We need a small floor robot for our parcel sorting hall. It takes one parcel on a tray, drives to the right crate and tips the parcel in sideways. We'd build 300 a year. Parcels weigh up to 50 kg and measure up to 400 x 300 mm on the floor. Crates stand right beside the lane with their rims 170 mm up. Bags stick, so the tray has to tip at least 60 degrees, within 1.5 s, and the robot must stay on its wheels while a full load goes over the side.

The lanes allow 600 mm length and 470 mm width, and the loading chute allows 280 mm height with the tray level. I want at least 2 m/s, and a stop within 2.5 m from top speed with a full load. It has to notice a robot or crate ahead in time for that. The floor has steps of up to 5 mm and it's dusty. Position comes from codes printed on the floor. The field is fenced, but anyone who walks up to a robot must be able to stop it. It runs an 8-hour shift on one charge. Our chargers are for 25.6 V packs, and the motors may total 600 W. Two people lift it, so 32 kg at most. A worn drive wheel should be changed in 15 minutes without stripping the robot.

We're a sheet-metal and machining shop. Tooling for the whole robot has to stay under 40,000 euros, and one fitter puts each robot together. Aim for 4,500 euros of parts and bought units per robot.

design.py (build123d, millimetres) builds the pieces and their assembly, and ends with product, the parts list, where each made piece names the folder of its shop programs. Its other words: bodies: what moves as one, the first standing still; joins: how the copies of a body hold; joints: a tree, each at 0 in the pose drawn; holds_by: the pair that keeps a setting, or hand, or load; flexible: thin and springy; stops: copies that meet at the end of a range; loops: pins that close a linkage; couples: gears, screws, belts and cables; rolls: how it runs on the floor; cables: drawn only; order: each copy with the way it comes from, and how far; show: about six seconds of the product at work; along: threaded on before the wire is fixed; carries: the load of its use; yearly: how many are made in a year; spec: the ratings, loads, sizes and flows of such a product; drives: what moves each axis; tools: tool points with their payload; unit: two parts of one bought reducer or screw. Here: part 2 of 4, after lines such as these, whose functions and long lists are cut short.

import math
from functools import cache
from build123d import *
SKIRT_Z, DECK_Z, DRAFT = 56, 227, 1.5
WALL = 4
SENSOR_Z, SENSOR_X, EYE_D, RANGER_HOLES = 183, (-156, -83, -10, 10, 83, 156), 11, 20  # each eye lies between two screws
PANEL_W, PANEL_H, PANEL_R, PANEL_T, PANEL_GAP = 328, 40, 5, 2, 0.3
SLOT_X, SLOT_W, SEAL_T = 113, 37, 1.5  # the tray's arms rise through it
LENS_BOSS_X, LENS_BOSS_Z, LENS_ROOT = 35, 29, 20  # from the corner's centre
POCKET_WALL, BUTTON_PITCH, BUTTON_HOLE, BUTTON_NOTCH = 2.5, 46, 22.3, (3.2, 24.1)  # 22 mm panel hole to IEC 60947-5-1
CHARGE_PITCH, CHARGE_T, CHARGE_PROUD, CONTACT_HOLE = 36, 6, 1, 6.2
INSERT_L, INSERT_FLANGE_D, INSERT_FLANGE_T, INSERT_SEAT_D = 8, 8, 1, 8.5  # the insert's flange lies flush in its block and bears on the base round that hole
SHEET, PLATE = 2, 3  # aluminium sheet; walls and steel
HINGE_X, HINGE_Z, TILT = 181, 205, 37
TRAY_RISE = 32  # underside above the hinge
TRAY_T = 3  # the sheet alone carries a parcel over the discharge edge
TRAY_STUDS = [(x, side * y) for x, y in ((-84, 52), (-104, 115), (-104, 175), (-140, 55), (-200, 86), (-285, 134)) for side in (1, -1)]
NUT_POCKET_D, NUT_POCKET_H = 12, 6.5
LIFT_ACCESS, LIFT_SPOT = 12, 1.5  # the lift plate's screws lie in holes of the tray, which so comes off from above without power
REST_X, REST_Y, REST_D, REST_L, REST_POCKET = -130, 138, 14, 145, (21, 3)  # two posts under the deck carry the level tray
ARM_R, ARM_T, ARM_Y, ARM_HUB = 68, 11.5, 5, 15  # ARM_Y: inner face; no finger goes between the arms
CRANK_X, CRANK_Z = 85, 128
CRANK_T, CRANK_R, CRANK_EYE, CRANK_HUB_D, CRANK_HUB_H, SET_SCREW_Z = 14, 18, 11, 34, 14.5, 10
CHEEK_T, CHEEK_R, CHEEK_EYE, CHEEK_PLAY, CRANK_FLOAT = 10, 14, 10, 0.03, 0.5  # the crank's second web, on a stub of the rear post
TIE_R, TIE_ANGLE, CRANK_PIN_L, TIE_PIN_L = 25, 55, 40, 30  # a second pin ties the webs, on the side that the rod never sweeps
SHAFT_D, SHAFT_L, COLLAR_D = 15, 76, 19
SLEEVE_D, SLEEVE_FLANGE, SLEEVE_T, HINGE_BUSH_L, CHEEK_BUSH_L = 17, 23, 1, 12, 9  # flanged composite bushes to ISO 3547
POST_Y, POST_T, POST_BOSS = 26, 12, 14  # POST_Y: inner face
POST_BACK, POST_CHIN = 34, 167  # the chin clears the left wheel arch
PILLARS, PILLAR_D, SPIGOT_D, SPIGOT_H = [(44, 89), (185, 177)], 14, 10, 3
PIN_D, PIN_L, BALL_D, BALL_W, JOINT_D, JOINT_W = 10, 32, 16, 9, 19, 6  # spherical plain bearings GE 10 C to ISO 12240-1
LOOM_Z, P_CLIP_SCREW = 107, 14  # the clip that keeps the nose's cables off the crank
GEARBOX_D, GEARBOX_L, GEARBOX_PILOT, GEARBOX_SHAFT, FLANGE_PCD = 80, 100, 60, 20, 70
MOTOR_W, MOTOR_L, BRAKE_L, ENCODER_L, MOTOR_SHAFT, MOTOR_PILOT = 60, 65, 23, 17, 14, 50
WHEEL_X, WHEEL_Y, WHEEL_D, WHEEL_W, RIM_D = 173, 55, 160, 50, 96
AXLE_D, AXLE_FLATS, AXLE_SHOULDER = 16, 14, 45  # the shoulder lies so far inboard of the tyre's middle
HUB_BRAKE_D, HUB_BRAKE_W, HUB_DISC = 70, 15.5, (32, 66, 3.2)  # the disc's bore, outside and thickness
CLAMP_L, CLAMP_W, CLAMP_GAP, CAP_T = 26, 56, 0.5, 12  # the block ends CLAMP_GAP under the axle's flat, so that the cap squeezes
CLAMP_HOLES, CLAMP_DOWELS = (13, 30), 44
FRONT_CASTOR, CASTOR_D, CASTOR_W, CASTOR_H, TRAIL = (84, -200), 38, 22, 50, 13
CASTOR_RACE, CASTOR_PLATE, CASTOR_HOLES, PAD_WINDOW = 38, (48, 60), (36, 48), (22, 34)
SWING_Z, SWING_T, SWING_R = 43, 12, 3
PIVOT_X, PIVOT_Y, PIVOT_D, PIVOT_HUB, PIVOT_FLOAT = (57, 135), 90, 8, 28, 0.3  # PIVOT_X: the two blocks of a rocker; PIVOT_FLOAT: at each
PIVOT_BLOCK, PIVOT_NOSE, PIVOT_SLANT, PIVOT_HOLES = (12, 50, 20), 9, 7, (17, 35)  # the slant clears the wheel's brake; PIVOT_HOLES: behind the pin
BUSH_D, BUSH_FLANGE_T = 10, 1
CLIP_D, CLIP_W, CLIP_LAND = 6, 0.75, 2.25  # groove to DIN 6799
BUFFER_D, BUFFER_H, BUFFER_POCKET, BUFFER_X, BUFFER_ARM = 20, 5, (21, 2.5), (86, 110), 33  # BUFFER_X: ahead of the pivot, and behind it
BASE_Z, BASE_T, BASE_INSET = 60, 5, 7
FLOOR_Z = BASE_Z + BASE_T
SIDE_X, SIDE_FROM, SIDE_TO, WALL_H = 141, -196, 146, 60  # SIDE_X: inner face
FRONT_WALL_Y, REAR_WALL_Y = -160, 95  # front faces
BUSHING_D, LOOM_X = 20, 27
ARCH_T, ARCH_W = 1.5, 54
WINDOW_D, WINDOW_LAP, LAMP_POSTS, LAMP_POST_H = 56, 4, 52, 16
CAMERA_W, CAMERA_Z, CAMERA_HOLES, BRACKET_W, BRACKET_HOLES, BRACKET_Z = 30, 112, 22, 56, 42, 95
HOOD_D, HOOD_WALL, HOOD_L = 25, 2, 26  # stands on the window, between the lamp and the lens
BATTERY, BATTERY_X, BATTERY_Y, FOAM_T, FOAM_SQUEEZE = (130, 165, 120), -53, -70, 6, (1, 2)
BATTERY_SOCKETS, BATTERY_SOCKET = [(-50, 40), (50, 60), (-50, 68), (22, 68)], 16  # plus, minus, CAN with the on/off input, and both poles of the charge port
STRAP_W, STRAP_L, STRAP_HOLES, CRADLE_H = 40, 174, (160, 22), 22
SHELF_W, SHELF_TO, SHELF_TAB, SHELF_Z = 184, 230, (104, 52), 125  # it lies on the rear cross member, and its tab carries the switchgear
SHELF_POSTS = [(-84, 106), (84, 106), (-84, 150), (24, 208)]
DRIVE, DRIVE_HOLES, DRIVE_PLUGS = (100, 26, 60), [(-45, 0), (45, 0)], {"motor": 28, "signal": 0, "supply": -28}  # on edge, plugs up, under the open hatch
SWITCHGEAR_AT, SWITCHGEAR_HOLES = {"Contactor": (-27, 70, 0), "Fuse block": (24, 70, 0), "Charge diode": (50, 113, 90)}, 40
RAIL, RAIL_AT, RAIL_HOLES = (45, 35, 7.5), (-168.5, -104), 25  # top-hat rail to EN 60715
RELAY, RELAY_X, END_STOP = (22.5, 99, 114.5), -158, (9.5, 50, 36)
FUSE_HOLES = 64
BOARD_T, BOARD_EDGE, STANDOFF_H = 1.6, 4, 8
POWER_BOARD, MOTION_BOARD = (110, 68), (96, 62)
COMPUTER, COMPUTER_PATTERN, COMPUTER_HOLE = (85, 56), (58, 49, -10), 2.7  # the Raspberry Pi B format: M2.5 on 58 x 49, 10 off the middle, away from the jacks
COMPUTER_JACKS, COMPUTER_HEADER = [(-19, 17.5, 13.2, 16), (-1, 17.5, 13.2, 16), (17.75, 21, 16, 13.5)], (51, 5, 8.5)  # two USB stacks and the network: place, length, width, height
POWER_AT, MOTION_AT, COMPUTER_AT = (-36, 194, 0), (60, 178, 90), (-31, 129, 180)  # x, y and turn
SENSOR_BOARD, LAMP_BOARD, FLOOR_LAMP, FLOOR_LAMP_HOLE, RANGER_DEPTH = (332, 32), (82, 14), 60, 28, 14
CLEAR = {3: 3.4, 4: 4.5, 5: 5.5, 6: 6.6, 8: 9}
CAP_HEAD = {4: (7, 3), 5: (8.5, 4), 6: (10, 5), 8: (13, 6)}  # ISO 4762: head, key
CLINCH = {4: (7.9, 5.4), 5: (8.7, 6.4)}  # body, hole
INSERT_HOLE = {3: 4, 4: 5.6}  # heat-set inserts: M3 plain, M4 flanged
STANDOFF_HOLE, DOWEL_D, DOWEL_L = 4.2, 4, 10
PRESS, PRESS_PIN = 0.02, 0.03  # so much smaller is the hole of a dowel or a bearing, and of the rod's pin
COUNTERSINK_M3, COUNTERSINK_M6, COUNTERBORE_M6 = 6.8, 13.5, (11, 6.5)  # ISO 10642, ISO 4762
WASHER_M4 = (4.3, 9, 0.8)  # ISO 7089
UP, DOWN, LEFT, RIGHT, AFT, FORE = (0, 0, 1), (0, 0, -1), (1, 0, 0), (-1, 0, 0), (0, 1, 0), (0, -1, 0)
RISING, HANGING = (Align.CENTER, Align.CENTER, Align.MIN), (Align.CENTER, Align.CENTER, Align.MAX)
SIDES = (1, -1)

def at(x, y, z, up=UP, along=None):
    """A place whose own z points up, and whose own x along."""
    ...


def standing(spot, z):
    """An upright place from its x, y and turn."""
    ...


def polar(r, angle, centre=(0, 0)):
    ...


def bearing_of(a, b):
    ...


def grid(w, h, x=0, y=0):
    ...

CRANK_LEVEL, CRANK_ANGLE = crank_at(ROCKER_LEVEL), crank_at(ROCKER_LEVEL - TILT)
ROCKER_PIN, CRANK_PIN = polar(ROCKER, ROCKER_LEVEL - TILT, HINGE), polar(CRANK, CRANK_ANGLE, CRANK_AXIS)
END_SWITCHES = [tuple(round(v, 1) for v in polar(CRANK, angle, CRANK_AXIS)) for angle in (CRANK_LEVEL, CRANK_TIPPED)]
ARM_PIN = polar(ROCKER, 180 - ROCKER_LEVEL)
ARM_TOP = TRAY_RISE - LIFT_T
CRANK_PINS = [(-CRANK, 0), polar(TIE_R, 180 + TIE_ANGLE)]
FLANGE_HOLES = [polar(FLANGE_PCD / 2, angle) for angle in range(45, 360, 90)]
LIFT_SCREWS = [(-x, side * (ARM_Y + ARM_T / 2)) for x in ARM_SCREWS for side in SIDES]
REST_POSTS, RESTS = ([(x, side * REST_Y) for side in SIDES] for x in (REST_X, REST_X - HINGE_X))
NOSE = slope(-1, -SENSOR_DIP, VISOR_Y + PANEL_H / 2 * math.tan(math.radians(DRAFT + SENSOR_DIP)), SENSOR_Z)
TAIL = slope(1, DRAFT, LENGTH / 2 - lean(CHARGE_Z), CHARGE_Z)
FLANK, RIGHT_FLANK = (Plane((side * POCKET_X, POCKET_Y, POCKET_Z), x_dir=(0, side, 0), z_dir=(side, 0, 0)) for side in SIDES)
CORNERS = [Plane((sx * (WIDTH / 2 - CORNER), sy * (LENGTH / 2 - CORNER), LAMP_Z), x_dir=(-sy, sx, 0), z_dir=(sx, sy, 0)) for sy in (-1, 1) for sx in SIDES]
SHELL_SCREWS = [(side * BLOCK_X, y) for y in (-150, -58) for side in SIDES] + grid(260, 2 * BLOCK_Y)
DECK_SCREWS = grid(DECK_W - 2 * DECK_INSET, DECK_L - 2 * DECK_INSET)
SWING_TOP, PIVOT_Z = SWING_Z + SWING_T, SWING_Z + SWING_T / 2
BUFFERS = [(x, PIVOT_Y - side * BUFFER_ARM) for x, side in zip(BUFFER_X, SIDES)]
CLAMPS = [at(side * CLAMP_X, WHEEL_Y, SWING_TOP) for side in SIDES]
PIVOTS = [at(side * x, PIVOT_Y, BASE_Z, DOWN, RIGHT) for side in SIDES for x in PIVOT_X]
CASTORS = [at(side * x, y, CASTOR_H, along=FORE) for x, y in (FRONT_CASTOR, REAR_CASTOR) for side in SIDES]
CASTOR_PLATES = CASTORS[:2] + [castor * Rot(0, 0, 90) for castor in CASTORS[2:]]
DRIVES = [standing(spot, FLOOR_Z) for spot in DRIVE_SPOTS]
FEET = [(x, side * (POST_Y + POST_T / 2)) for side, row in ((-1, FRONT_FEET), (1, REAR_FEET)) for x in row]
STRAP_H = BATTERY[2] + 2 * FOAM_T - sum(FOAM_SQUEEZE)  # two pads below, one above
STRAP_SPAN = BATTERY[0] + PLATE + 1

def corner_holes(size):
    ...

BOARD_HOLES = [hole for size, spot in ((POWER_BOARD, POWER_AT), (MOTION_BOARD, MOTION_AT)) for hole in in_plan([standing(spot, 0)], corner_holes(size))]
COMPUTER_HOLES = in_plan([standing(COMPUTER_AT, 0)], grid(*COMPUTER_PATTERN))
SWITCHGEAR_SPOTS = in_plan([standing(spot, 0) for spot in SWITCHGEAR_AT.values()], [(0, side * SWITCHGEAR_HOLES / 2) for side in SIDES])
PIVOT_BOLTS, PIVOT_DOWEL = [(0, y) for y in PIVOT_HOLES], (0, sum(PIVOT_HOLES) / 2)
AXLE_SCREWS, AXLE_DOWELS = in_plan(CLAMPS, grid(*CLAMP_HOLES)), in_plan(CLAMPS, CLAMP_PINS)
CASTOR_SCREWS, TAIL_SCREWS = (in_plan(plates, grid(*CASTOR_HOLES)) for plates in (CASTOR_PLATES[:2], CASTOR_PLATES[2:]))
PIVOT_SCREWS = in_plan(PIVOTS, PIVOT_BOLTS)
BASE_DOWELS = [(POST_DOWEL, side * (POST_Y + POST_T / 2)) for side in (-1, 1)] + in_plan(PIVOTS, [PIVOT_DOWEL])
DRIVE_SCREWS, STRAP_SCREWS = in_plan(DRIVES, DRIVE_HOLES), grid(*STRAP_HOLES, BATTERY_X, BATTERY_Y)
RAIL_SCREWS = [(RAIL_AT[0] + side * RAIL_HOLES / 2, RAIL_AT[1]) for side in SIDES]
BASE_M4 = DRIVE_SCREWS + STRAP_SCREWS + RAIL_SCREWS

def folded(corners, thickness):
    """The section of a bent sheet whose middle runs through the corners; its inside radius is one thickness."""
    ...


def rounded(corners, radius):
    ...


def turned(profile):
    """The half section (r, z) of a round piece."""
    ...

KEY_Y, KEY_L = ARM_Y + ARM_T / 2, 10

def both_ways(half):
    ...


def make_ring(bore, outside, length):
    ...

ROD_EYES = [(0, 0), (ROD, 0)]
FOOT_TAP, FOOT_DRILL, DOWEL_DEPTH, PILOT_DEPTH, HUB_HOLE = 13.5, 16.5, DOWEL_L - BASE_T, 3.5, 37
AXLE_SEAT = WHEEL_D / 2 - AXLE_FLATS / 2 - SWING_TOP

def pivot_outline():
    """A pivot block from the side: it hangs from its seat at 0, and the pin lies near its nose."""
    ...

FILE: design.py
@cache
def make_pivot_block():
    with BuildPart() as block:
        extrude(pivot_outline(), amount=PIVOT_BLOCK[0] / 2, both=True)
        with Locations(*[at(side * PIVOT_BLOCK[0] / 2, 0, BASE_Z - PIVOT_Z, (side, 0, 0)) for side in SIDES]):
            CounterSinkHole(BUSH_D / 2, BUSH_D / 2 + 0.4, counter_sink_angle=90)
        with Locations(*PIVOT_BOLTS):
            Hole(CLEAR[5] / 2)
        with Locations(at(*PIVOT_DOWEL, 0, DOWN)):
            Hole((DOWEL_D - PRESS) / 2, DOWEL_DEPTH + 1)
    return block.part


CLIP_AT = (PIVOT_X[1] - PIVOT_X[0] + PIVOT_BLOCK[0]) / 2 + PIVOT_FLOAT
PIVOT_PIN_L = 2 * (CLIP_AT + CLIP_W + CLIP_LAND)
PIN_R = PIVOT_D / 2 - 0.02
PIVOT_PIN_HALF = [(PIN_R, CLIP_AT), (CLIP_D / 2, CLIP_AT), (CLIP_D / 2, CLIP_AT + CLIP_W), (PIN_R, CLIP_AT + CLIP_W), (PIN_R, PIVOT_PIN_L / 2 - 0.6), (PIN_R - 0.6, PIVOT_PIN_L / 2),
                  (0, PIVOT_PIN_L / 2)]


@cache
def make_pivot_pin():
    with BuildPart() as pin:
        revolve(turned(both_ways(PIVOT_PIN_HALF)), Axis.Z)
    return pin.part


@cache
def make_battery_cradle():
    half = (BATTERY[1] + PLATE) / 2 + 0.5
    with BuildPart() as cradle:
        extrude(Plane.YZ * folded([(-half, CRADLE_H), (-half, PLATE / 2), (half, PLATE / 2), (half, CRADLE_H)], PLATE), amount=BATTERY[0] / 2 - 5, both=True)
        fillet(cradle.edges().filter_by(Axis.Y).group_by(Axis.Z)[-1], 4)
        with BuildSketch():
            RectangleRounded(STRAP_L, STRAP_W, 4)
        extrude(amount=PLATE)
        with GridLocations(*STRAP_HOLES, 2, 2):
            Hole(CLEAR[4] / 2)
    return cradle.part


@cache
def make_battery_strap():
    half, top = STRAP_SPAN / 2, STRAP_H + PLATE / 2
    leg = [(STRAP_L / 2, PLATE / 2), (half, PLATE / 2), (half, top)]
    with BuildPart() as strap:
        extrude(Plane.XZ * folded(leg + [(-x, z) for x, z in leg[::-1]], PLATE), amount=STRAP_W / 2, both=True)
        with GridLocations(*STRAP_HOLES, 2, 2):
            Hole(CLEAR[4] / 2)
        with GridLocations(FUSE_HOLES, 0, 2, 1):
            Hole(4 / 2)  # flush studs
    return strap.part


@cache
def make_battery_pad():
    with BuildPart() as pad:
        with BuildSketch():
            RectangleRounded(BATTERY[0] - 14, STRAP_W - 4, 4)
        extrude(amount=FOAM_T)
    return pad.part


@cache
def make_electronics_plate():
    half = [(SHELF_TAB[0] / 2, REAR_WALL_Y - SHELF_TAB[1]), (SHELF_TAB[0] / 2, REAR_WALL_Y), (SHELF_W / 2, REAR_WALL_Y), (SHELF_W / 2, SHELF_TO)]
    with BuildPart() as shelf:
        extrude(rounded(half + [(-x, y) for x, y in half[::-1]], 4), amount=SHEET, dir=UP)
        for d, spots in ((STANDOFF_HOLE, BOARD_HOLES + COMPUTER_HOLES), (CLINCH[4][1], SWITCHGEAR_SPOTS), (CLEAR[4], SHELF_POSTS)):
            with Locations(*spots):
                Hole(d / 2)
    return shelf.part


@cache
def make_camera_bracket():
    back, foot = REAR_WALL_Y - WHEEL_Y - SHEET / 2, BRACKET_Z - CAMERA_Z
    with BuildPart() as bracket:
        extrude(Plane.YZ * folded([(-CAMERA_W / 2 - 3, SHEET / 2), (back, SHEET / 2), (back, foot - 8)], SHEET), amount=BRACKET_W / 2, both=True)
        fillet(bracket.edges().filter_by(Axis.Z).group_by(Axis.Y)[0] + bracket.edges().filter_by(Axis.Y).group_by(Axis.Z)[0], 4)
        with GridLocations(CAMERA_HOLES, CAMERA_HOLES, 2, 2):
            Hole(CLEAR[3] / 2)
        with Locations(*[at(side * BRACKET_HOLES / 2, back, foot, FORE) for side in SIDES]):
            Hole(CLEAR[4] / 2)
    return bracket.part


@cache
def make_floor_window():
    with BuildPart() as window:
        Cylinder(WINDOW_D / 2 + WINDOW_LAP, PANEL_T, align=RISING)
    return window.part


def make_lens_hood():
    return make_ring(HOOD_D - 2 * HOOD_WALL, HOOD_D, HOOD_L)


# ================================================================ circuit boards
def board(size, holes=(), hole=3.2, opening=0):
    with BuildPart() as bare:
        with BuildSketch():
            RectangleRounded(*size, 2)
            if opening:
                Circle(opening / 2, mode=Mode.SUBTRACT)
        extrude(amount=BOARD_T)
        for spot in holes:
            with Locations(spot):
                Hole(hole / 2)
    return bare.part


@cache
def make_power_board():
    return board(POWER_BOARD, corner_holes(POWER_BOARD))


@cache
def make_motion_board():
    return board(MOTION_BOARD, corner_holes(MOTION_BOARD))


@cache
def make_sensor_board():
    return board(SENSOR_BOARD)


@cache
def make_lamp_board():
    return board(LAMP_BOARD, [(side * LENS_BOSS_X, 0) for side in SIDES], hole=2.7)


@cache
def make_floor_lamp_board():
    return board((FLOOR_LAMP, FLOOR_LAMP), grid(LAMP_POSTS, LAMP_POSTS), opening=FLOOR_LAMP_HOLE)


# ================================================================ bought units
AXLE_END, HUB_BEARING, HUB_SEAT = -AXLE_SHOULDER - CLAMP_L - 2, (20, 37, 9), 12
STATOR_R, STATOR_W, STATOR_BORE, YOKE_R = 41, 24, 31, 45.5


@cache
def make_hub_stator():
    r, w = HUB_BEARING[0] / 2, STATOR_W / 2
    with BuildPart() as stator:
        revolve(turned([(0, -8), (3.2, -8), (3.2, AXLE_END), (AXLE_D / 2 - 1, AXLE_END), (AXLE_D / 2, AXLE_END + 1), (AXLE_D / 2, -AXLE_SHOULDER), (r, -AXLE_SHOULDER), (r, -HUB_SEAT),
                        (12, -HUB_SEAT), (12, -3), (STATOR_BORE, -3), (STATOR_BORE, -w), (STATOR_R, -w), (STATOR_R, w), (STATOR_BORE, w), (STATOR_BORE, 3), (12, 3),
                        (12, HUB_SEAT - 2), (r, HUB_SEAT - 2), (r, HUB_SEAT + 7), (0, HUB_SEAT + 7)]), Axis.Z)
        with Locations(*[(0, side * (AXLE_FLATS + AXLE_D) / 2, -AXLE_SHOULDER) for side in SIDES]):
            Box(AXLE_D, AXLE_D, WHEEL_W, align=HANGING, mode=Mode.SUBTRACT)  # flats
        with PolarLocations(STATOR_R - 3, 27):
            Box(8, 2.5, STATOR_W, mode=Mode.SUBTRACT)  # winding slots
    return stator.part


@cache
def make_hub_rotor():
    seat, face = HUB_BEARING[1] / 2, WHEEL_W / 2 - 1
    with BuildPart() as rotor:
        revolve(turned([(0, face), (19, face), (23, 20), (32, 20), (35, face), (RIM_D / 2, face), (RIM_D / 2, -face), (YOKE_R, -face), (YOKE_R, 15), (23, 15), (23, HUB_SEAT - 2),
                        (seat, HUB_SEAT - 2), (seat, HUB_SEAT + 7), (15, HUB_SEAT + 7), (15, 21), (0, 21)]), Axis.Z)
        with Locations((0, 0, face)):
            with PolarLocations(41, 10):  # sunk screws of the side plate
                Cylinder(3.6, 3, align=HANGING, mode=Mode.SUBTRACT)
                with Locations((0, 0, -0.4)):
                    Cylinder(2.8, 3, align=HANGING)
    return rotor.part


@cache
def make_hub_cover():
    seat = HUB_BEARING[1] / 2
    with BuildPart() as cover:
        revolve(turned([(15, -25), (23, -25), (25, -22), (YOKE_R, -22), (YOKE_R, -17), (23, -17), (23, -HUB_SEAT), (seat, -HUB_SEAT), (seat, -HUB_SEAT - 9), (15, -HUB_SEAT - 9)]), Axis.Z)
    return cover.part


@cache
def make_tyre():
    with BuildPart() as tyre:
        Cylinder(WHEEL_D / 2, WHEEL_W)
        fillet(tyre.edges().filter_by(GeomType.CIRCLE), 5)
        Hole(RIM_D / 2)
    return tyre.part


@cache
def make_castor_plate():
    with BuildPart() as plate:
        with BuildSketch():
            RectangleRounded(*CASTOR_PLATE, 5)
        extrude(amount=-2)
        with GridLocations(*CASTOR_HOLES, 2, 2):
            Hole(CLEAR[5] / 2)
        revolve(turned([(0, -2), (14, -2), (17, -5), (3.5, -5), (3.5, -11.2), (5.5, -11.2), (4, -12.4), (0, -12.4)]), Axis.Z)  # upper race and king pin
    return plate.part


CASTOR_AXLE = CASTOR_D / 2 - CASTOR_H


@cache
def make_castor_fork():
    gap, crown = CASTOR_W + 3, -9
    with BuildPart() as fork:
        extrude(Plane.YZ * folded([(-gap / 2 - 1, -CASTOR_H), (-gap / 2 - 1, crown - 1), (gap / 2 + 1, crown - 1), (gap / 2 + 1, -CASTOR_H)], 2), amount=CASTOR_D, both=True)
        extrude(Plane.XZ * rounded([(15, 0), (15, crown - 8), (-TRAIL, CASTOR_AXLE - 8), (-TRAIL - 8, CASTOR_AXLE - 2), (-15, crown - 2), (-15, 0)], 4), amount=CASTOR_D, both=True, mode=Mode.INTERSECT)
        revolve(turned([(0, crown), (CASTOR_RACE / 2 - 2, crown), (CASTOR_RACE / 2 - 2, crown - 2), (CASTOR_RACE / 2, crown - 2), (CASTOR_RACE / 2, crown + 2), (17, -5.1), (0, -5.1)]), Axis.Z)  # lower race
        Hole(3.6)
        with Locations(at(-TRAIL, 0, CASTOR_AXLE, AFT)):
            Cylinder(5 / 2, gap + 14)
        with BuildSketch(*[Plane(at(-TRAIL, side * (gap / 2 + 2), CASTOR_AXLE, (0, side, 0))) for side in SIDES]):
            RegularPolygon(4, 6, major_radius=False)  # the axle's head and nut
        extrude(amount=3.5)
    return fork.part


@cache
def make_castor_wheel():
    with BuildPart() as wheel:
        Cylinder(CASTOR_D / 2, CASTOR_W)
        fillet(wheel.edges().filter_by(GeomType.CIRCLE), 2.5)
        Cylinder(5.5, CASTOR_W + 2.6)
        Hole(2.55)
    return wheel.part


OUTPUT_L, CRANK_KEY_Z, CRANK_KEY_L = 30, 17, 22  # the gearbox's shaft and its key, from the flange
HUB_SCREW_SEAT = 4
HUB_SCREW = at(11, -HUB_SCREW_SEAT, 14 - GEARBOX_L, FORE)


@cache
def make_gearbox_housing():
    with BuildPart() as housing:
        Cylinder(GEARBOX_D / 2, GEARBOX_L - 26, align=HANGING)
        chamfer(housing.edges().filter_by(GeomType.CIRCLE), 1)
        with BuildSketch(Plane.XY.offset(-GEARBOX_L)):
            RectangleRounded(MOTOR_W + 2, MOTOR_W + 2, 6)  # motor adapter
        extrude(amount=26)
        Cylinder(GEARBOX_PILOT / 2, 3, align=RISING)
        revolve(turned([(0, 3), (12.55, 3), (12.55, -22), (28, -22), (28, -70), (18, -70), (18, 4 - GEARBOX_L), (MOTOR_PILOT / 2, 4 - GEARBOX_L), (MOTOR_PILOT / 2, -GEARBOX_L), (0, -GEARBOX_L)]),
                Axis.Z, mode=Mode.SUBTRACT)
        with Locations(*FLANGE_HOLES):
            Hole(6 / 2, 13)
        with Locations(*[at(x, y, -GEARBOX_L, DOWN) for x, y in FLANGE_HOLES]):
            Hole(4 / 2, 9)
        with Locations(HUB_SCREW):
            Cylinder(8 / 2, MOTOR_W, align=RISING, mode=Mode.SUBTRACT)  # the key reaches the clamp hub
    return housing.part


@cache
def make_gearbox_output():
    with BuildPart() as output:
        revolve(turned([(0, -46), (27.5, -46), (27.5, -22.1), (12.5, -22.1), (12.5, 4), (GEARBOX_SHAFT / 2, 4), (GEARBOX_SHAFT / 2, OUTPUT_L - 1), (GEARBOX_SHAFT / 2 - 1, OUTPUT_L), (0, OUTPUT_L)]), Axis.Z)
        with BuildSketch(Plane.YZ.offset(GEARBOX_SHAFT / 2 - 3.5)):
            with Locations((0, CRANK_KEY_Z)):
                SlotOverall(CRANK_KEY_L, 6, rotation=90)
        extrude(amount=3.5, mode=Mode.SUBTRACT)
    return output.part


@cache
def make_gearbox_input():
    with BuildPart() as sun:
        revolve(turned([(0, -46.1), (27.5, -46.1), (27.5, -69.9), (16, -69.9), (16, 6 - GEARBOX_L), (MOTOR_SHAFT / 2, 6 - GEARBOX_L), (MOTOR_SHAFT / 2, 31 - GEARBOX_L), (0, 31 - GEARBOX_L)]), Axis.Z)
        with Locations((0, 0, 6 - GEARBOX_L)):
            Box(16, 1.5, 18, align=(Align.MIN, Align.CENTER, Align.MIN), mode=Mode.SUBTRACT)  # the slit of the clamp hub
        with Locations(HUB_SCREW):
            Hole(4 / 2)
            Cylinder(7.4 / 2, 16, align=RISING, mode=Mode.SUBTRACT)
            Cylinder(CLEAR[4] / 2, HUB_SCREW_SEAT, align=HANGING, mode=Mode.SUBTRACT)
    return sun.part


def motor_section():
    with BuildSketch() as section:
        Rectangle(MOTOR_W, MOTOR_W)
        Circle(FLANGE_PCD / 2 - 4, mode=Mode.INTERSECT)  # room for the flange's screws
    return section.sketch


MOTOR_FLANGE, PLUG_H = 6, 12


@cache
def make_tilt_stator():
    with BuildPart() as stator:
        extrude(motor_section(), amount=-MOTOR_L)
        with BuildSketch():
            RectangleRounded(MOTOR_W, MOTOR_W, 5)
        extrude(amount=-MOTOR_FLANGE)
        Cylinder(MOTOR_PILOT / 2, 3, align=RISING)
        with Locations((-MOTOR_W / 2, 0, 12 - MOTOR_L)):
            Box(2 * PLUG_H, 16, 16)  # keyed plug: phases and brake
        with Locations((0, 0, -MOTOR_L / 2)):
            Cylinder(16.4, MOTOR_L - 20, mode=Mode.SUBTRACT)
        Hole(MOTOR_SHAFT / 2 + 0.05)
        with Locations(*FLANGE_HOLES):
            Hole(CLEAR[4] / 2)
    return stator.part


@cache
def make_tilt_rotor():
    with BuildPart() as rotor:
        with Locations((0, 0, 30)):
            Cylinder(MOTOR_SHAFT / 2, 30 + MOTOR_L + BRAKE_L + 8, align=HANGING)
        with Locations((0, 0, -MOTOR_L / 2)):
            Cylinder(16, MOTOR_L - 20.4)
    return rotor.part


@cache
def make_tilt_brake():
    with BuildPart() as brake:
        extrude(motor_section(), amount=-BRAKE_L)
        Hole(MOTOR_SHAFT / 2 + 0.2)
    return brake.part


@cache
def make_tilt_encoder():
    with BuildPart() as encoder:
        Cylinder(MOTOR_W / 2 - 2, ENCODER_L, align=HANGING)
        fillet(encoder.edges().group_by(Axis.Z)[0], 3)
        with Locations((-MOTOR_W / 2, 0, -7)):
            Box(2 * PLUG_H - 4, 14, 12)
        Hole(MOTOR_SHAFT / 2 + 0.5, 9)
    return encoder.part


@cache
def make_rod_bearing_ring():
    with BuildPart() as ring:
        Cylinder(JOINT_D / 2, JOINT_W)
        Sphere(BALL_D / 2 + 0.02, mode=Mode.SUBTRACT)
    return ring.part


@cache
def make_rod_bearing_ball():
    with BuildPart() as ball:
        Sphere(BALL_D / 2)
        Box(BALL_D + 1, BALL_D + 1, BALL_W, mode=Mode.INTERSECT)
        Hole(PIN_D / 2)
    return ball.part


SWITCH_L, SWITCH_GAP = 35, 1.2  # the gap is set by the switch's thread
SWITCH_Y = CRANK_PIN_L - CRANK_T - BALL_W / 2 + SWITCH_GAP  # its face looks at the end of the crank's pin


@cache
def make_end_switch():
    with BuildPart() as switch:
        Cylinder(8 / 2, SWITCH_L, align=RISING)
        chamfer(switch.edges().filter_by(GeomType.CIRCLE), 0.5)
    return switch.part


@cache
def make_battery():
    with BuildPart() as pack:
        Box(*BATTERY, align=RISING)
        fillet(pack.edges(), 4)
        with Locations(*[(x, y, BATTERY[2]) for x, y in BATTERY_SOCKETS]):
            Box(BATTERY_SOCKET, BATTERY_SOCKET, BATTERY_SOCKET, align=RISING)  # keyed sockets
    return pack.part


DRIVE_FOOT, TERMINAL_H = 3, 10


@cache
def make_servo_drive():
    with BuildPart() as drive:
        with BuildSketch():
            RectangleRounded(*DRIVE[:2], 3)
        extrude(amount=DRIVE_FOOT)
        with BuildSketch():
            RectangleRounded(DRIVE[0] - 20, DRIVE[1], 3)
        extrude(amount=DRIVE[2])
        with Locations(*[(x, 0, DRIVE[2]) for x in DRIVE_PLUGS.values()]):
            Box(22, 14, TERMINAL_H, align=RISING)  # plugs: motor, encoder and brake; CAN and quick stop; supply
        with Locations((0, DRIVE[1] / 2, 2 * DRIVE_FOOT)):
            with GridLocations(8, 0, 8, 1):
                Box(5, 8, DRIVE[2], align=RISING, mode=Mode.SUBTRACT)  # between the fins
        with Locations(*DRIVE_HOLES):
            Hole(CLEAR[4] / 2)
    return drive.part


GEAR_FOOT = 4


@cache
def make_switchgear(w, h, pitch=SWITCHGEAR_HOLES, poles=2):
    """A housing w wide and h high on a flange with two screws, with a row of terminals on top."""
    with BuildPart() as unit:
        with BuildSketch():
            RectangleRounded(w, pitch + 10, 3)
        extrude(amount=GEAR_FOOT)
        with BuildSketch():
            RectangleRounded(w, pitch - 12, 3)
        extrude(amount=h)
        with Locations((0, 0, h)):
            with GridLocations(w / poles, 0, poles, 1):
                Box(w / poles - 4, pitch - 18, TERMINAL_H, align=RISING)
        with GridLocations(0, pitch, 1, 2):
            Hole(CLEAR[4] / 2)
    return unit.part


CONTACTOR, FUSE_BLOCK, DIODE, FUSE = (42, 44), (48, 16), (20, 10), (36, 10)
RAIL_T, RAIL_WEB, RAIL_FOOT, RAIL_BARB, RELAY_STEPS = 1, 26, 1.5, 0.6, [(13.5, 75), (25, 95)]  # RELAY_STEPS: how far in and how high each row of terminals lies


@cache
def make_rail():
    leg = [(RAIL[1] / 2, RAIL[2] - RAIL_T / 2), (RAIL_WEB / 2, RAIL[2] - RAIL_T / 2), (RAIL_WEB / 2, RAIL_T / 2)]
    with BuildPart() as rail:
        extrude(Plane.YZ * folded(leg + [(-y, z) for y, z in leg[::-1]], RAIL_T), amount=RAIL[0] / 2, both=True)
        with GridLocations(RAIL_HOLES, 0, 2, 1):
            Hole(CLEAR[4] / 2)
    return rail.part


@cache
def make_rail_module(width, length, height, *steps):
    """A housing whose sprung foot grips the rail's flanges."""
    with BuildPart() as module:
        with BuildSketch(Plane.YZ):
            with Locations((0, RAIL_FOOT)):
                Rectangle(length, height, align=(Align.CENTER, Align.MIN))
            for inset, z in steps:
                with Locations((length / 2, z), (-length / 2, z)):
                    Rectangle(2 * inset, height, align=(Align.CENTER, Align.MIN), mode=Mode.SUBTRACT)
            with Locations((0, RAIL[2])):
                Rectangle(RAIL[1] + 0.1, RAIL_T, align=(Align.CENTER, Align.MAX), mode=Mode.SUBTRACT)
                Rectangle(RAIL[1] - 2 * RAIL_BARB, RAIL[2], align=(Align.CENTER, Align.MAX), mode=Mode.SUBTRACT)
        extrude(amount=width / 2, both=True)
    return module.part


JACK_FACE, HEADER_AT, COMPUTER_RADIO = COMPUTER[0] / 2 + 2, (COMPUTER_PATTERN[2], COMPUTER_PATTERN[1] / 2), (-36, 9)


@cache
def make_computer():
    with BuildPart() as computer:
        add(board(COMPUTER, grid(*COMPUTER_PATTERN), COMPUTER_HOLE))
        with Locations((-7, 0, BOARD_T)):
            Box(30, 30, 3, align=RISING)
            with GridLocations(4, 0, 8, 1):
                Box(1.5, 30, 12, align=RISING)  # heat sink
        for y, *size in COMPUTER_JACKS:
            with Locations((JACK_FACE, y, BOARD_T)):
                Box(*size, align=(Align.MAX, Align.CENTER, Align.MIN))
        with Locations((*HEADER_AT, BOARD_T)):
            Box(*COMPUTER_HEADER, align=RISING)  # 40 pins; one keyed plug brings the 5 V and the serial line
        with Locations((*COMPUTER_RADIO, BOARD_T)):
            Box(11, 13, 3, align=RISING)  # radio
    return computer.part


@cache
def make_camera():
    with BuildPart() as camera:
        with BuildSketch():
            RectangleRounded(CAMERA_W, CAMERA_W, 3)
        extrude(amount=-18)
        revolve(turned([(0, -18), (7, -18), (7, -28), (8, -28), (8, -34), (5, -34), (0, -33)]), Axis.Z)  # lens
        with GridLocations(CAMERA_HOLES, CAMERA_HOLES, 2, 2):
            Hole(3 / 2, 6)
    return camera.part


@cache
def make_ranger():
    with BuildPart() as ranger:
        Box(9, 28, 6, align=HANGING)
        with Locations((0, 0, -6)):
            Box(15, 30, RANGER_DEPTH - 6, align=HANGING)
        Cylinder(9 / 2, PANEL_T - 0.6, align=RISING)
        with Locations((0, 0, PANEL_T - 0.6)):
            with GridLocations(3.4, 0, 2, 1):
                Hole(1.2, 0.5)  # emitter and receiver
        with GridLocations(0, RANGER_HOLES, 1, 2):
            Hole(3 / 2, 5)
    return ranger.part


@cache
def make_aerial():
    with BuildPart() as aerial:
        with BuildSketch():
            RectangleRounded(80, 18, 2)
        extrude(amount=2)
    return aerial.part


@cache
def make_stop_body():
    with BuildPart() as body:
        Cylinder(29.5 / 2, 11, align=RISING)
        fillet(body.edges().group_by(Axis.Z)[-1], 1.2)
        Cylinder(22 / 2, 13, align=HANGING)
        with Locations((0, 0, 11)):
            Hole(9.15, 6)
    return body.part


@cache
def make_stop_head():
    with BuildPart() as head:
        with Locations((0, 0, 39)):
            Cylinder(32 / 2, 14, align=HANGING)
        fillet(head.edges().group_by(Axis.Z)[-1], 4)
        with Locations((0, 0, 10)):
            Cylinder(9, 20, align=RISING)
        with Locations((0, 0, 39)):
            Box(1.6, 7, 10, align=HANGING, mode=Mode.SUBTRACT)  # a key resets it, as no fingers reach round it in the pocket
    return head.part


@cache
def make_panel_nut():
    with BuildPart() as nut:
        Cylinder(29 / 2, 6, align=RISING)
        with PolarLocations(29 / 2, 12):
            Hole(1.4)
        Hole(22 / 2)
    return nut.part


@cache
def make_pocket_plug():
    """Closes the main switch's hole in the right pocket."""
    r, back = 11, -POCKET_WALL - 0.1
    with BuildPart() as blank:
        revolve(turned([(0, 2), (13, 2), (14, 1), (14, 0), (r, 0), (r, back), (r + 0.6, back), (r - 0.4, -7), (r - 1.5, -7), (r - 1.5, 0.5), (0, 0.5)]), Axis.Z)
        with Locations((0, 0, -1)):
            with PolarLocations(r, 6):
                Box(4, 1.5, 8, align=HANGING, mode=Mode.SUBTRACT)  # slits between the fingers
    return blank.part


@cache
def make_stop_contacts():
    with BuildPart() as contacts:
        Box(29.5, 29.5, 6, align=HANGING)
        with Locations((0, 0, -6)):
            with GridLocations(10, 0, 2, 1):
                Box(9.7, 38, 28, align=HANGING)
    return contacts.part


SELECTOR_SWITCH_REACH = 14  # handle's length from the axis to its pointer end
SELECTOR_SWITCH_BEZEL = 30  # bezel diameter
SELECTOR_SWITCH_RIM = 9  # bezel height above the panel
SELECTOR_SWITCH_FACE = 23  # diameter of the turning part in the bezel
SELECTOR_SWITCH_TALL = 25  # highest point above the panel
SELECTOR_SWITCH_DRAWN = 45
SELECTOR_SWITCH_PANEL = 2
SELECTOR_SWITCH_BLOCKS = 1  # contact blocks: one in the middle, or two left and right of it
SELECTOR_SWITCH_DEPTH = 45  # depth behind the panel's front, without wires


def make_selector_switch_head():
    with BuildPart() as head:
        with Locations((0, 0, SELECTOR_SWITCH_RIM / 2)):
            Cylinder(SELECTOR_SWITCH_BEZEL / 2, SELECTOR_SWITCH_RIM)
        chamfer(head.edges().group_by(Axis.Z)[-1], 1.5)
        with Locations((0, 0, -8)):
            Cylinder(11, 16)  # M22 barrel through the panel
        with Locations((0, 11.5, -0.4 * SELECTOR_SWITCH_PANEL)):
            Box(3, 2.4, 0.8 * SELECTOR_SWITCH_PANEL)  # lug that sits in the hole's notch
        with Locations((0, 0, SELECTOR_SWITCH_RIM / 2 + 1)):
            Cylinder(SELECTOR_SWITCH_FACE / 2 + 0.15, SELECTOR_SWITCH_RIM - 2, mode=Mode.SUBTRACT)  # pocket for the turning part
        with Locations((0, 0, -9)):
            Cylinder(8, 14, mode=Mode.SUBTRACT)
    return head.part


def make_selector_switch_nut():
    with BuildPart() as nut:
        with Locations((0, 0, -SELECTOR_SWITCH_PANEL - 2.5)):
            Cylinder(14.3, 5)
            Cylinder(11, 5, mode=Mode.SUBTRACT)
            with PolarLocations(14.6, 12):
                Cylinder(1.2, 5, mode=Mode.SUBTRACT)  # grips for the ring spanner
    return nut.part


def make_selector_switch_handle():
    with BuildPart() as handle:
        with Locations((0, 0, SELECTOR_SWITCH_RIM / 2 + 1.25)):
            Cylinder(SELECTOR_SWITCH_FACE / 2, SELECTOR_SWITCH_RIM - 1.5)
        with BuildSketch(Plane.XY.offset(SELECTOR_SWITCH_RIM + 0.3)):
            with Locations((0, (SELECTOR_SWITCH_REACH - 13) / 2)):
                RectangleRounded(8, SELECTOR_SWITCH_REACH + 13, 3.5)
        extrude(amount=SELECTOR_SWITCH_TALL - SELECTOR_SWITCH_RIM - 0.3, taper=3)
        fillet(handle.edges().group_by(Axis.Z)[-1], 0.8)
        with Locations((0, SELECTOR_SWITCH_REACH / 2 + 1, SELECTOR_SWITCH_TALL)):
            Box(1.6, SELECTOR_SWITCH_REACH - 5, 1, mode=Mode.SUBTRACT)  # white pointer line
    return handle.part.rotate(Axis.Z, SELECTOR_SWITCH_DRAWN)

def make_selector_switch_contacts():
    deep = SELECTOR_SWITCH_DEPTH - 20
    with BuildPart() as block:
        with Locations((0, 0, -16)):
            Box(30, 34, 8)  # carrier, clamped on the barrel
        with Locations((0, 0, -14)):
            Cylinder(11.05, 4, mode=Mode.SUBTRACT)
        with Locations((0, 0, -20 - deep / 2)):
            with GridLocations(20, 1, SELECTOR_SWITCH_BLOCKS, 1):  # three places, 10 apart; of two blocks the middle stays free
                Box(9.8, 40, deep)
        with Locations((0, 0, -SELECTOR_SWITCH_DEPTH)):
            with GridLocations(20, 30, SELECTOR_SWITCH_BLOCKS, 2):
                Cylinder(3.3, 8, mode=Mode.SUBTRACT)
        with Locations((0, 0, -SELECTOR_SWITCH_DEPTH + 3)):
            with GridLocations(20, 30, SELECTOR_SWITCH_BLOCKS, 2):
                Cylinder(2.9, 2)  # terminal screws
                with Locations((0, 0, -1)):
                    Box(5, 0.8, 1.2, mode=Mode.SUBTRACT)
        with Locations((0, 0, -SELECTOR_SWITCH_DEPTH + 8)):
            with GridLocations(20, 40, SELECTOR_SWITCH_BLOCKS, 2):
                Box(5, 8, 4, mode=Mode.SUBTRACT)  # wire entries
    return block.part


@cache
def make_ring_terminal():
    with BuildPart() as lug:
        with BuildSketch():
            Circle(6)
            Rectangle(6, 12, align=(Align.CENTER, Align.MIN))
        extrude(amount=1)
        with Locations(at(0, 9, 3, AFT)):
            Cylinder(3, 10, align=RISING)
        Hole(6.4 / 2)
    return lug.part


# ================================================================ standard parts
def hexagon(flats):
    with BuildSketch() as outline:
        RegularPolygon(flats / 2, 6, major_radius=False)
    return outline.sketch


@cache
def make_cap_screw(d, length):
    head, key = CAP_HEAD[d]
    with BuildPart() as screw:
        revolve(turned([(0, -length), (0.4 * d, -length), (d / 2, 0.1 * d - length), (d / 2, 0), (head / 2, 0), (head / 2, 0.9 * d), (head / 2 - 0.1 * d, d), (0, d)]), Axis.Z)
        extrude(Plane.XY.offset(d) * hexagon(key), amount=-0.55 * d, mode=Mode.SUBTRACT)
    return screw.part


@cache
def make_round_screw(d, length, head, height):
    with BuildPart() as screw:
        Cylinder(head / 2, height, align=RISING)
        fillet(screw.edges().group_by(Axis.Z)[-1], 0.75 * height)
        Cylinder(d / 2, length, align=HANGING)
        extrude(Plane.XY.offset(height) * hexagon(0.6 * d), amount=-0.6 * height, mode=Mode.SUBTRACT)
    return screw.part


@cache
def make_countersunk_screw(d, length):
    with BuildPart() as screw:
        revolve(turned([(0, -length), (d / 2, -length), (d / 2, -0.62 * d), (1.12 * d, 0), (0, 0)]), Axis.Z)
        extrude(hexagon(2 * d / 3), amount=-0.4 * d, mode=Mode.SUBTRACT)
    return screw.part


@cache
def make_hexagon_bolt(d, length, flats, height):
    with BuildPart() as bolt:
        extrude(hexagon(flats), amount=height)
        Cylinder(d / 2, length, align=HANGING)
    return bolt.part


@cache
def make_set_screw(d, length):
    with BuildPart() as screw:
        Cylinder(d / 2, length, align=HANGING)
        extrude(hexagon(d / 2), amount=-d / 2, mode=Mode.SUBTRACT)
    return screw.part


@cache
def make_nut(d, flats, height):
    with BuildPart() as nut:
        extrude(hexagon(flats), amount=height)
        Hole(d / 2)
    return nut.part


@cache
def make_lock_nut(d, flats, body, height):
    with BuildPart() as nut:
        extrude(hexagon(flats), amount=body)
        Cylinder(0.47 * flats, height, align=RISING)
        Hole(d / 2)
    return nut.part


@cache
def make_clinch_nut(d):
    with BuildPart() as nut:
        Cylinder(CLINCH[d][0] / 2, 2, align=RISING)
        Cylinder(CLINCH[d][1] / 2, 0.9, align=HANGING)
        Hole(d / 2)
    return nut.part


@cache
def make_pin(d, length):
    """Dowels and flush studs."""
    with BuildPart() as pin:
        Cylinder(d / 2, length, align=RISING)
        chamfer(pin.edges().group_by(Axis.Z)[-1], 0.1 * d)
    return pin.part


@cache
def make_insert(d, length):
    with BuildPart() as insert:
        Cylinder(INSERT_HOLE[d] / 2, length, align=HANGING)
        Hole(d / 2)
    return insert.part


@cache
def make_shell_insert():
    with BuildPart() as insert:
        Cylinder(INSERT_HOLE[4] / 2, INSERT_L, align=HANGING)
        Cylinder(INSERT_FLANGE_D / 2, INSERT_FLANGE_T, align=HANGING)
        Hole(4 / 2)
    return insert.part


@cache
def make_shelf_post():
    with BuildPart() as standoff:
        Cylinder(0.59 * 7, SHELF_Z - FLOOR_Z, align=RISING)
        chamfer(standoff.edges().filter_by(GeomType.CIRCLE), 0.08 * 7)
        extrude(hexagon(7).rotate(Axis.Z, 30), amount=SHELF_Z - FLOOR_Z, mode=Mode.INTERSECT)
        with Locations(at(0, 0, 0, DOWN), at(0, 0, SHELF_Z - FLOOR_Z)):
            Hole(4 / 2, 10)
    return standoff.part


@cache
def make_key(w, length):
    with BuildPart() as key:
        with BuildSketch():
            SlotOverall(length, w)
        extrude(amount=w)
    return key.part


@cache
def make_e_clip():
    with BuildPart() as clip:
        with BuildSketch():
            Circle(6)
            Circle(CLIP_D / 2, mode=Mode.SUBTRACT)
            Rectangle(CLIP_D, 5.3, align=(Align.MIN, Align.CENTER), mode=Mode.SUBTRACT)
        extrude(amount=0.7)
    return clip.part


@cache
def make_bush():
    with BuildPart() as bush:
        revolve(turned([(PIVOT_D / 2, BUSH_FLANGE_T), (7.5, BUSH_FLANGE_T), (7.5, 0), (BUSH_D / 2, 0), (BUSH_D / 2, -8.2), (BUSH_D / 2 - 0.5, -9), (PIVOT_D / 2, -9)]), Axis.Z)
    return bush.part


@cache
def make_composite_bush(length):
    bore, r, end = SHAFT_D / 2, SLEEVE_D / 2, SLEEVE_T - length
    with BuildPart() as bush:
        revolve(turned([(bore, SLEEVE_T), (SLEEVE_FLANGE / 2, SLEEVE_T), (SLEEVE_FLANGE / 2, 0), (r, 0), (r, end + 0.6), (r - 0.2, end), (bore, end)]), Axis.Z)
        fillet(bush.edges().filter_by(GeomType.CIRCLE).group_by(Axis.Z)[-1].sort_by(SortBy.RADIUS)[0], 0.9 * SLEEVE_T)
    return bush.part


@cache
def make_buffer():
    with BuildPart() as buffer:
        Cone(BUFFER_D / 2, 0.445 * BUFFER_D, BUFFER_H, align=RISING)
        fillet(buffer.edges().group_by(Axis.Z)[-1], 0.3 * BUFFER_H)
    return buffer.part


P_CLIP_D, P_CLIP_W, P_CLIP_T, P_CLIP_END, P_CLIP_LEGS = 12, 10, 1.2, 19, 2.6


@cache
def make_p_clip():
    r, bend = (P_CLIP_D + P_CLIP_T) / 2, 1 + P_CLIP_T / 2
    centre, upper = r + P_CLIP_T / 2, P_CLIP_LEGS - P_CLIP_T / 2
    fall = math.degrees(math.asin((centre - upper - bend) / (r + bend)))
    knee = polar(r + bend, fall)[0]
    with BuildPart() as band:
        with BuildLine(Plane.XZ) as path:
            Line((P_CLIP_END, P_CLIP_T / 2), (0, P_CLIP_T / 2))
            CenterArc((0, centre), r, -90, -270 - fall)
            CenterArc((knee, upper + bend), bend, 180 - fall, 90 + fall)
            Line((knee, upper), (P_CLIP_END, upper))
        with BuildSketch(Plane((P_CLIP_END, 0, P_CLIP_T / 2), x_dir=AFT, z_dir=RIGHT)):
            Rectangle(P_CLIP_W, P_CLIP_T)
        sweep(path=path.line)
        with Locations((P_CLIP_SCREW, 0)):
            Hole(4.4 / 2)
        fillet(band.edges().filter_by(Axis.Z).group_by(Axis.X)[-1], 0.4 * P_CLIP_W)
    return band.part


@cache
def make_snap_bushing():
    r, bore = BUSHING_D / 2 - 0.1, 8.4
    with BuildPart() as bushing:
        revolve(turned([(bore + 0.6, 1.5), (11.5, 1.5), (11.5, 0), (r, 0), (r, -PLATE - 0.1), (r + 0.6, -PLATE - 0.1), (r - 0.4, -8), (bore + 0.4, -8), (bore + 0.4, -1), (bore, 0), (bore, 0.9)]), Axis.Z)
        with Locations((0, 0, -1)):
            with PolarLocations(r, 6):
                Box(4, 1.5, 8, align=HANGING, mode=Mode.SUBTRACT)  # slits between the fingers
    return bushing.part


# ================================================================ where every copy stands
def on(frames, spots, z=0, up=UP):
    """A place at each spot of each frame."""
    return [frame * at(x, y, z, up) for frame in frames for x, y in spots]


def shifted(frames, z, up=UP):
    return on(frames, [(0, 0)], z, up)


def in_side_view(angle):
    return polar(1, angle)[0], 0, polar(1, angle)[1]


WORLD = [Location()]
TRAY = [Location((HINGE_X, 0, HINGE_Z), (0, TILT, 0))]
SHAFT = TRAY[0] * at(0, 0, 0, AFT, RIGHT)
POSTS = [at(0, -POST_Y, 0, FORE), at(0, POST_Y + POST_T, 0, FORE)]
GEARBOX = [at(CRANK_X, -POST_Y - POST_T, CRANK_Z, AFT)]
OUTPUT = at(CRANK_X, -POST_Y - POST_T, CRANK_Z, AFT, in_side_view(CRANK_ANGLE + 180))
CRANK_AT = at(CRANK_X, -BALL_W / 2, CRANK_Z, FORE, in_side_view(CRANK_ANGLE + 180))
CHEEK = shifted([CRANK_AT], -BALL_W - CHEEK_T)
MOTOR = shifted(GEARBOX, -GEARBOX_L)
ROD_AT = at(CRANK_PIN[0], 0, CRANK_PIN[1], AFT, in_side_view(bearing_of(CRANK_PIN, ROCKER_PIN)))
EYES = on([ROD_AT], ROD_EYES[::-1])
P_CLIP = [at(POST_BACK, -POST_Y - POST_T / 2, LOOM_Z, RIGHT, UP)]
HUBS = [at(side * WHEEL_X, WHEEL_Y, WHEEL_D / 2, (side, 0, 0)) for side in SIDES]
PINS = [at(side * sum(PIVOT_X) / 2, PIVOT_Y, PIVOT_Z, (side, 0, 0)) for side in SIDES]
CRADLE = [at(BATTERY_X, BATTERY_Y, FLOOR_Z)]
STRAP = shifted(CRADLE, PLATE)
FUSE_Z = STRAP_H + PLATE
SHELF = [at(0, 0, SHELF_Z)]
CAMERA = [at(0, WHEEL_Y, CAMERA_Z)]
DECK = [at(0, 0, DECK_Z - SHEET)]
LAMPS = [corner.location for corner in CORNERS]
BUTTON, LOWER_HOLES = ([flank.location * Pos(0, side * BUTTON_PITCH / 2) for flank in (FLANK, RIGHT_FLANK)] for side in SIDES)
MAIN_SWITCH, POCKET_PLUG = LOWER_HOLES[:1], LOWER_HOLES[1:]
CONTACT_SPOTS = [(side * CHARGE_PITCH / 2, 0) for side in SIDES]
RANGER_SPOTS = [(x, 0) for x in SENSOR_X]
BRACKET_SPOTS = [(side * BRACKET_HOLES / 2, BRACKET_Z) for side in SIDES]
FRONT_WALL, REAR_WALL = ([at(0, y + PLATE, 0, FORE)] for y in (FRONT_WALL_Y, REAR_WALL_Y))
AERIAL_Y, AERIAL_Z = 20, 195  # ahead of the right button pocket
BACK_NUT = 3  # the lug lies between two nuts, so that no plastic is in the current's joint
BOARD_Z = SHELF_Z + STANDOFF_H
REST_TOP = FLOOR_Z + REST_L
BLOCKS, DECK_BLOCKS = on(WORLD, SHELL_SCREWS, FLOOR_Z), on(WORLD, DECK_SCREWS, DECK_Z - WALL, DOWN)

PLACES = {
    "Base plate": shifted(WORLD, BASE_Z),
    "Side wall": [at(x, 0, 0, LEFT) for x in (SIDE_X, -SIDE_X - PLATE)],
    "Wheel arch": [at(x, WHEEL_Y, WHEEL_D / 2, LEFT) for x in (SIDE_X + PLATE, -SIDE_X - PLATE - ARCH_W)],
    "Front cross member": FRONT_WALL,
    "Rear cross member": REAR_WALL,
    "Frame clinch nut": on(WORLD, BASE_M4, BASE_Z, DOWN) + on(REAR_WALL, BRACKET_SPOTS, 0, DOWN),
    "Cable bushing": on(FRONT_WALL, [(LOOM_X, LOOM_Z)], PLATE),
    "Left rocker": shifted(WORLD, SWING_Z),
    "Right rocker": shifted(WORLD, SWING_Z),
    "Swing buffer": on(WORLD, [(side * x, y) for side in SIDES for x, y in BUFFERS], SWING_TOP - BUFFER_POCKET[1]),
    "Axle block": CLAMPS,
    "Dowel": on(WORLD, AXLE_DOWELS, SWING_TOP + DOWEL_DEPTH, DOWN) + on(WORLD, BASE_DOWELS[:2], FLOOR_Z + DOWEL_DEPTH, DOWN) + on(PIVOTS, [PIVOT_DOWEL], DOWEL_DEPTH, DOWN),
    "Axle cap": shifted(CLAMPS, AXLE_SEAT + AXLE_FLATS),
    "Axle cap screw": on(CLAMPS, grid(*CLAMP_HOLES), AXLE_SEAT + AXLE_FLATS + CAP_T),
    "Hub stator": HUBS,
    "Hub rotor": HUBS,
    "Hub cover": HUBS,
    "Hub magnet ring": shifted(HUBS, -HUB_SEAT),
    "Hub encoder": shifted(HUBS, 3),
    "Hub seal": shifted(HUBS, -WHEEL_W / 2),
    "Hub bearing inner ring": [hub * Pos(0, 0, z) for hub in HUBS for z in (-HUB_SEAT - HUB_BEARING[2], HUB_SEAT - 2)],
    "Hub brake": shifted(HUBS, 1 - AXLE_SHOULDER),
    "Hub brake disc": shifted(HUBS, -WHEEL_W / 2 - HUB_DISC[2]),
    "Tyre": HUBS,
    "Pivot block": PIVOTS,
    "Pivot bush": [at(side * (x + way * PIVOT_BLOCK[0] / 2), PIVOT_Y, PIVOT_Z, (side * way, 0, 0)) for side in SIDES for x, way in zip(PIVOT_X, SIDES)],
    "Pivot pin": PINS,
    "Pivot clip": [pin * at(0, 0, side * CLIP_AT, (0, 0, side), AFT) for pin in PINS for side in SIDES],
    "Pivot clinch nut": on(WORLD, PIVOT_SCREWS, FLOOR_Z),
    "Pivot screw": on(PIVOTS, PIVOT_BOLTS, PIVOT_BLOCK[2]),
    "Castor clinch nut": on(WORLD, CASTOR_SCREWS, FLOOR_Z),
    "Castor pad": CASTORS[:2],
    "Castor plate": CASTOR_PLATES,
    "Castor fork": CASTORS,
    "Castor wheel": [castor * at(-TRAIL, 0, CASTOR_AXLE, AFT) for castor in CASTORS],
    "Castor screw": on(WORLD, CASTOR_SCREWS + TAIL_SCREWS, CASTOR_H - 2, DOWN),
    "Castor nut": on(WORLD, TAIL_SCREWS, SWING_TOP),
    "Floor window": [at(0, WHEEL_Y, FLOOR_Z)],
    "Lens hood": [at(0, WHEEL_Y, FLOOR_Z + PANEL_T)],
    "Floor lamp standoff": on(WORLD, grid(LAMP_POSTS, LAMP_POSTS, 0, WHEEL_Y), BASE_Z),
    "Floor lamp board": [at(0, WHEEL_Y, BASE_Z + LAMP_POST_H + BOARD_T, DOWN, RIGHT)],
    "Floor lamp screw": on(WORLD, grid(LAMP_POSTS, LAMP_POSTS, 0, WHEEL_Y), BASE_Z + LAMP_POST_H + BOARD_T),
    "Camera bracket": CAMERA,
    "Floor camera": CAMERA,
    "Camera screw": on(CAMERA, grid(CAMERA_HOLES, CAMERA_HOLES), SHEET),
    "Camera bracket screw": on(REAR_WALL, BRACKET_SPOTS, PLATE + SHEET),
    "Servo drive": DRIVES,
    "Drive screw": on(WORLD, DRIVE_SCREWS, FLOOR_Z + DRIVE_FOOT),
    "Electronics plate": SHELF,
    "Plate clinch nut": on(SHELF, SWITCHGEAR_SPOTS, 0, DOWN),
    "Board standoff": on(SHELF, BOARD_HOLES),
    "Computer standoff": on(SHELF, COMPUTER_HOLES),
    "Plate post": on(WORLD, SHELF_POSTS, FLOOR_Z),
    "Plate screw": on(WORLD, SHELF_POSTS, BASE_Z, DOWN) + on(SHELF, SHELF_POSTS, SHEET),
    "Power board": [standing(POWER_AT, BOARD_Z)],
    "Motion board": [standing(MOTION_AT, BOARD_Z)],
    "Computer": [standing(COMPUTER_AT, BOARD_Z)],
    "Board screw": on(WORLD, BOARD_HOLES, BOARD_Z + BOARD_T),
    "Computer screw": on(WORLD, COMPUTER_HOLES, BOARD_Z + BOARD_T),
    **{name: [standing(spot, SHELF_Z + SHEET)] for name, spot in SWITCHGEAR_AT.items()},
    "Switchgear screw": on(SHELF, SWITCHGEAR_SPOTS, SHEET + GEAR_FOOT),
    "Relay rail": [at(*RAIL_AT, FLOOR_Z)],
    "Rail screw": on(WORLD, RAIL_SCREWS, FLOOR_Z + RAIL_T),
    "Safety relay": [at(RELAY_X, RAIL_AT[1], FLOOR_Z)],
    "Rail end clamp": [at(RELAY_X - (RELAY[0] + END_STOP[0]) / 2, RAIL_AT[1], FLOOR_Z)],
    "Battery cradle": CRADLE,
    "Battery pad": on(STRAP, [(0, -50), (0, 50)]) + shifted(STRAP, STRAP_H - FOAM_T),
    "Battery": shifted(STRAP, FOAM_T - FOAM_SQUEEZE[0]),
    "Battery strap": STRAP,
    "Strap screw": on(STRAP, grid(*STRAP_HOLES), PLATE),
    "Fuse stud": on(STRAP, [(side * FUSE_HOLES / 2, 0) for side in SIDES], STRAP_H),
    "Fuse holder": [STRAP[0] * at(0, 0, FUSE_Z, along=AFT)],
    "Fuse nut": on(STRAP, [(side * FUSE_HOLES / 2, 0) for side in SIDES], FUSE_Z + GEAR_FOOT),
    "Front post": POSTS[:1],
    "Rear post": POSTS[1:],
    "Rest post": on(WORLD, REST_POSTS, FLOOR_Z),
    "Rest nut": on(WORLD, REST_POSTS, REST_TOP),
    "Rest bolt": on(WORLD, REST_POSTS, DECK_Z - SHEET - 4),  # its head is set level with the deck's seat, and locked
    "Rest screw": on(WORLD, REST_POSTS, BASE_Z, DOWN),
    "Post screw": on(WORLD, FEET, BASE_Z, DOWN),
    "Pillar": [at(x, 0, z, AFT) for x, z in PILLARS],
    "Pillar screw": on(POSTS[:1], PILLARS, POST_T) + on(POSTS[1:], PILLARS, 0, DOWN),
    "Hinge bush": [at(HINGE_X, side * POST_Y, HINGE_Z, (0, -side, 0)) for side in (-1, 1)],
    "Hinge shaft": [SHAFT],
    "Hinge key": [SHAFT * at(SHAFT_D / 2 - 3, 0, side * KEY_Y, LEFT, UP) for side in (-1, 1)],
    "Hinge spacer": [SHAFT * at(0, 0, side * (ARM_Y + ARM_T), (0, 0, side)) for side in (-1, 1)],
    "Tray arm": [SHAFT * Pos(0, 0, z) for z in (-ARM_Y - ARM_T, ARM_Y)],
    "Rod pin": [SHAFT * Pos(*ARM_PIN, -PIN_L / 2)],
    "Rod": shifted([ROD_AT], -JOINT_W / 2),
    "Rod bearing ring": EYES,
    "Crank": [CRANK_AT],
    "Crank key": [OUTPUT * at(GEARBOX_SHAFT / 2 - 3.5, 0, CRANK_KEY_Z, LEFT, UP)],
    "Crank set screw": [CRANK_AT * at(GEARBOX_SHAFT / 2 + 2.5 + 6, 0, SET_SCREW_Z, LEFT)],
    "Crank pin": on([CRANK_AT], CRANK_PINS[:1], CRANK_T, DOWN),
    "Tie pin": on(CHEEK, CRANK_PINS[1:], TIE_PIN_L, DOWN),
    "Crank cheek": CHEEK,
    "Cheek bush": shifted(CHEEK, 0, DOWN),
    "Crank stub": [at(CRANK_X, POST_Y, CRANK_Z, FORE)],
    "Stub screw": [at(CRANK_X, POST_Y + POST_T, CRANK_Z, AFT)],
    "Cable clip": P_CLIP,
    "Cable clip washer": on(P_CLIP, [(P_CLIP_SCREW, 0)], P_CLIP_LEGS),
    "Cable clip screw": on(P_CLIP, [(P_CLIP_SCREW, 0)], P_CLIP_LEGS + WASHER_M4[2]),
    "Gearbox housing": GEARBOX,
    "Gearbox input": GEARBOX,
    "Gearbox output": [OUTPUT],
    "Clamp hub screw": [GEARBOX[0] * HUB_SCREW],
    "Gearbox screw": on(GEARBOX, FLANGE_HOLES, POST_T - COUNTERBORE_M6[1]),
    "Tilt stator": MOTOR,
    "Tilt rotor": MOTOR,
    "Tilt brake": shifted(MOTOR, -MOTOR_L),
    "Tilt encoder": shifted(MOTOR, -MOTOR_L - BRAKE_L),
    "Motor screw": on(MOTOR, FLANGE_HOLES, -MOTOR_FLANGE, DOWN),
    "End switch": [at(x, SWITCH_Y, z, AFT) for x, z in END_SWITCHES],
    "End switch nut": [at(x, POST_Y + POST_T, z, AFT) for x, z in END_SWITCHES],
    "Lift plate": shifted(TRAY, ARM_TOP),
    "Lift plate screw": on(TRAY, LIFT_SCREWS, TRAY_RISE - LIFT_SPOT),
    "Tray": on(TRAY, [(-HINGE_X, 0)], TRAY_RISE),
    "Tray stud": on(TRAY, TRAY_STUDS, TRAY_RISE + TRAY_T, DOWN),
    "Tray nut": on(TRAY, TRAY_STUDS, ARM_TOP + NUT_POCKET_H, DOWN),
    "Tray rest": on(TRAY, RESTS, ARM_TOP + REST_POCKET[1], DOWN),
    "Shell": WORLD,
    "Shell block": BLOCKS,
    "Shell insert": shifted(BLOCKS, 0, DOWN),
    "Shell washer": on(WORLD, SHELL_SCREWS, BASE_Z, DOWN),
    "Shell screw": on(WORLD, SHELL_SCREWS, BASE_Z - WASHER_M4[2], DOWN),
    "Trim": shifted(WORLD, SKIRT_Z),
    "Deck": DECK,
    "Deck block": DECK_BLOCKS,
    "Deck insert": shifted(DECK_BLOCKS, 0, DOWN),
    "Deck screw": on(DECK, DECK_SCREWS, SHEET),
    "Slot seal": on(DECK, [(SLOT_X, 0)], 0, DOWN),
    "Sensor panel": shifted([NOSE.location], -PANEL_T),
    "Ranger": on([NOSE.location], RANGER_SPOTS, -PANEL_T),
    "Ranger screw": on([NOSE.location], [(x, side * RANGER_HOLES / 2) for x in SENSOR_X for side in SIDES]),
    "Sensor board": [NOSE.location * at(0, 0, -PANEL_T - RANGER_DEPTH, DOWN, RIGHT)],
    "Front lens": LAMPS[:2],
    "Rear lens": LAMPS[2:],
    "Lamp board": shifted(LAMPS, LENS_BOSS_Z - BOARD_T),
    "Lamp screw": on(LAMPS, [(side * LENS_BOSS_X, 0) for side in SIDES], LENS_BOSS_Z - BOARD_T, DOWN),
    "Button pocket": [FLANK.location, RIGHT_FLANK.location],
    "Stop button body": BUTTON,
    "Stop button head": BUTTON,
    "Stop button nut": shifted(BUTTON, -POCKET_WALL, DOWN),
    "Stop button contacts": shifted(BUTTON, -13),
    "Main switch": MAIN_SWITCH,
    "Main switch handle": MAIN_SWITCH,
    "Main switch nut": shifted(MAIN_SWITCH, SELECTOR_SWITCH_PANEL - POCKET_WALL),
    "Main switch contacts": MAIN_SWITCH,
    "Pocket plug": POCKET_PLUG,
    "Charge block": shifted([TAIL.location], -WALL - CHARGE_T),
    "Charge contact": on([TAIL.location], CONTACT_SPOTS, CHARGE_PROUD),
    "Charge back nut": on([TAIL.location], CONTACT_SPOTS, -WALL - CHARGE_T, DOWN),
    "Charge lug": [TAIL.location * at(x, y, -WALL - CHARGE_T - BACK_NUT, DOWN, RIGHT) for x, y in CONTACT_SPOTS],
    "Charge nut": on([TAIL.location], CONTACT_SPOTS, -WALL - CHARGE_T - BACK_NUT - 1, DOWN),
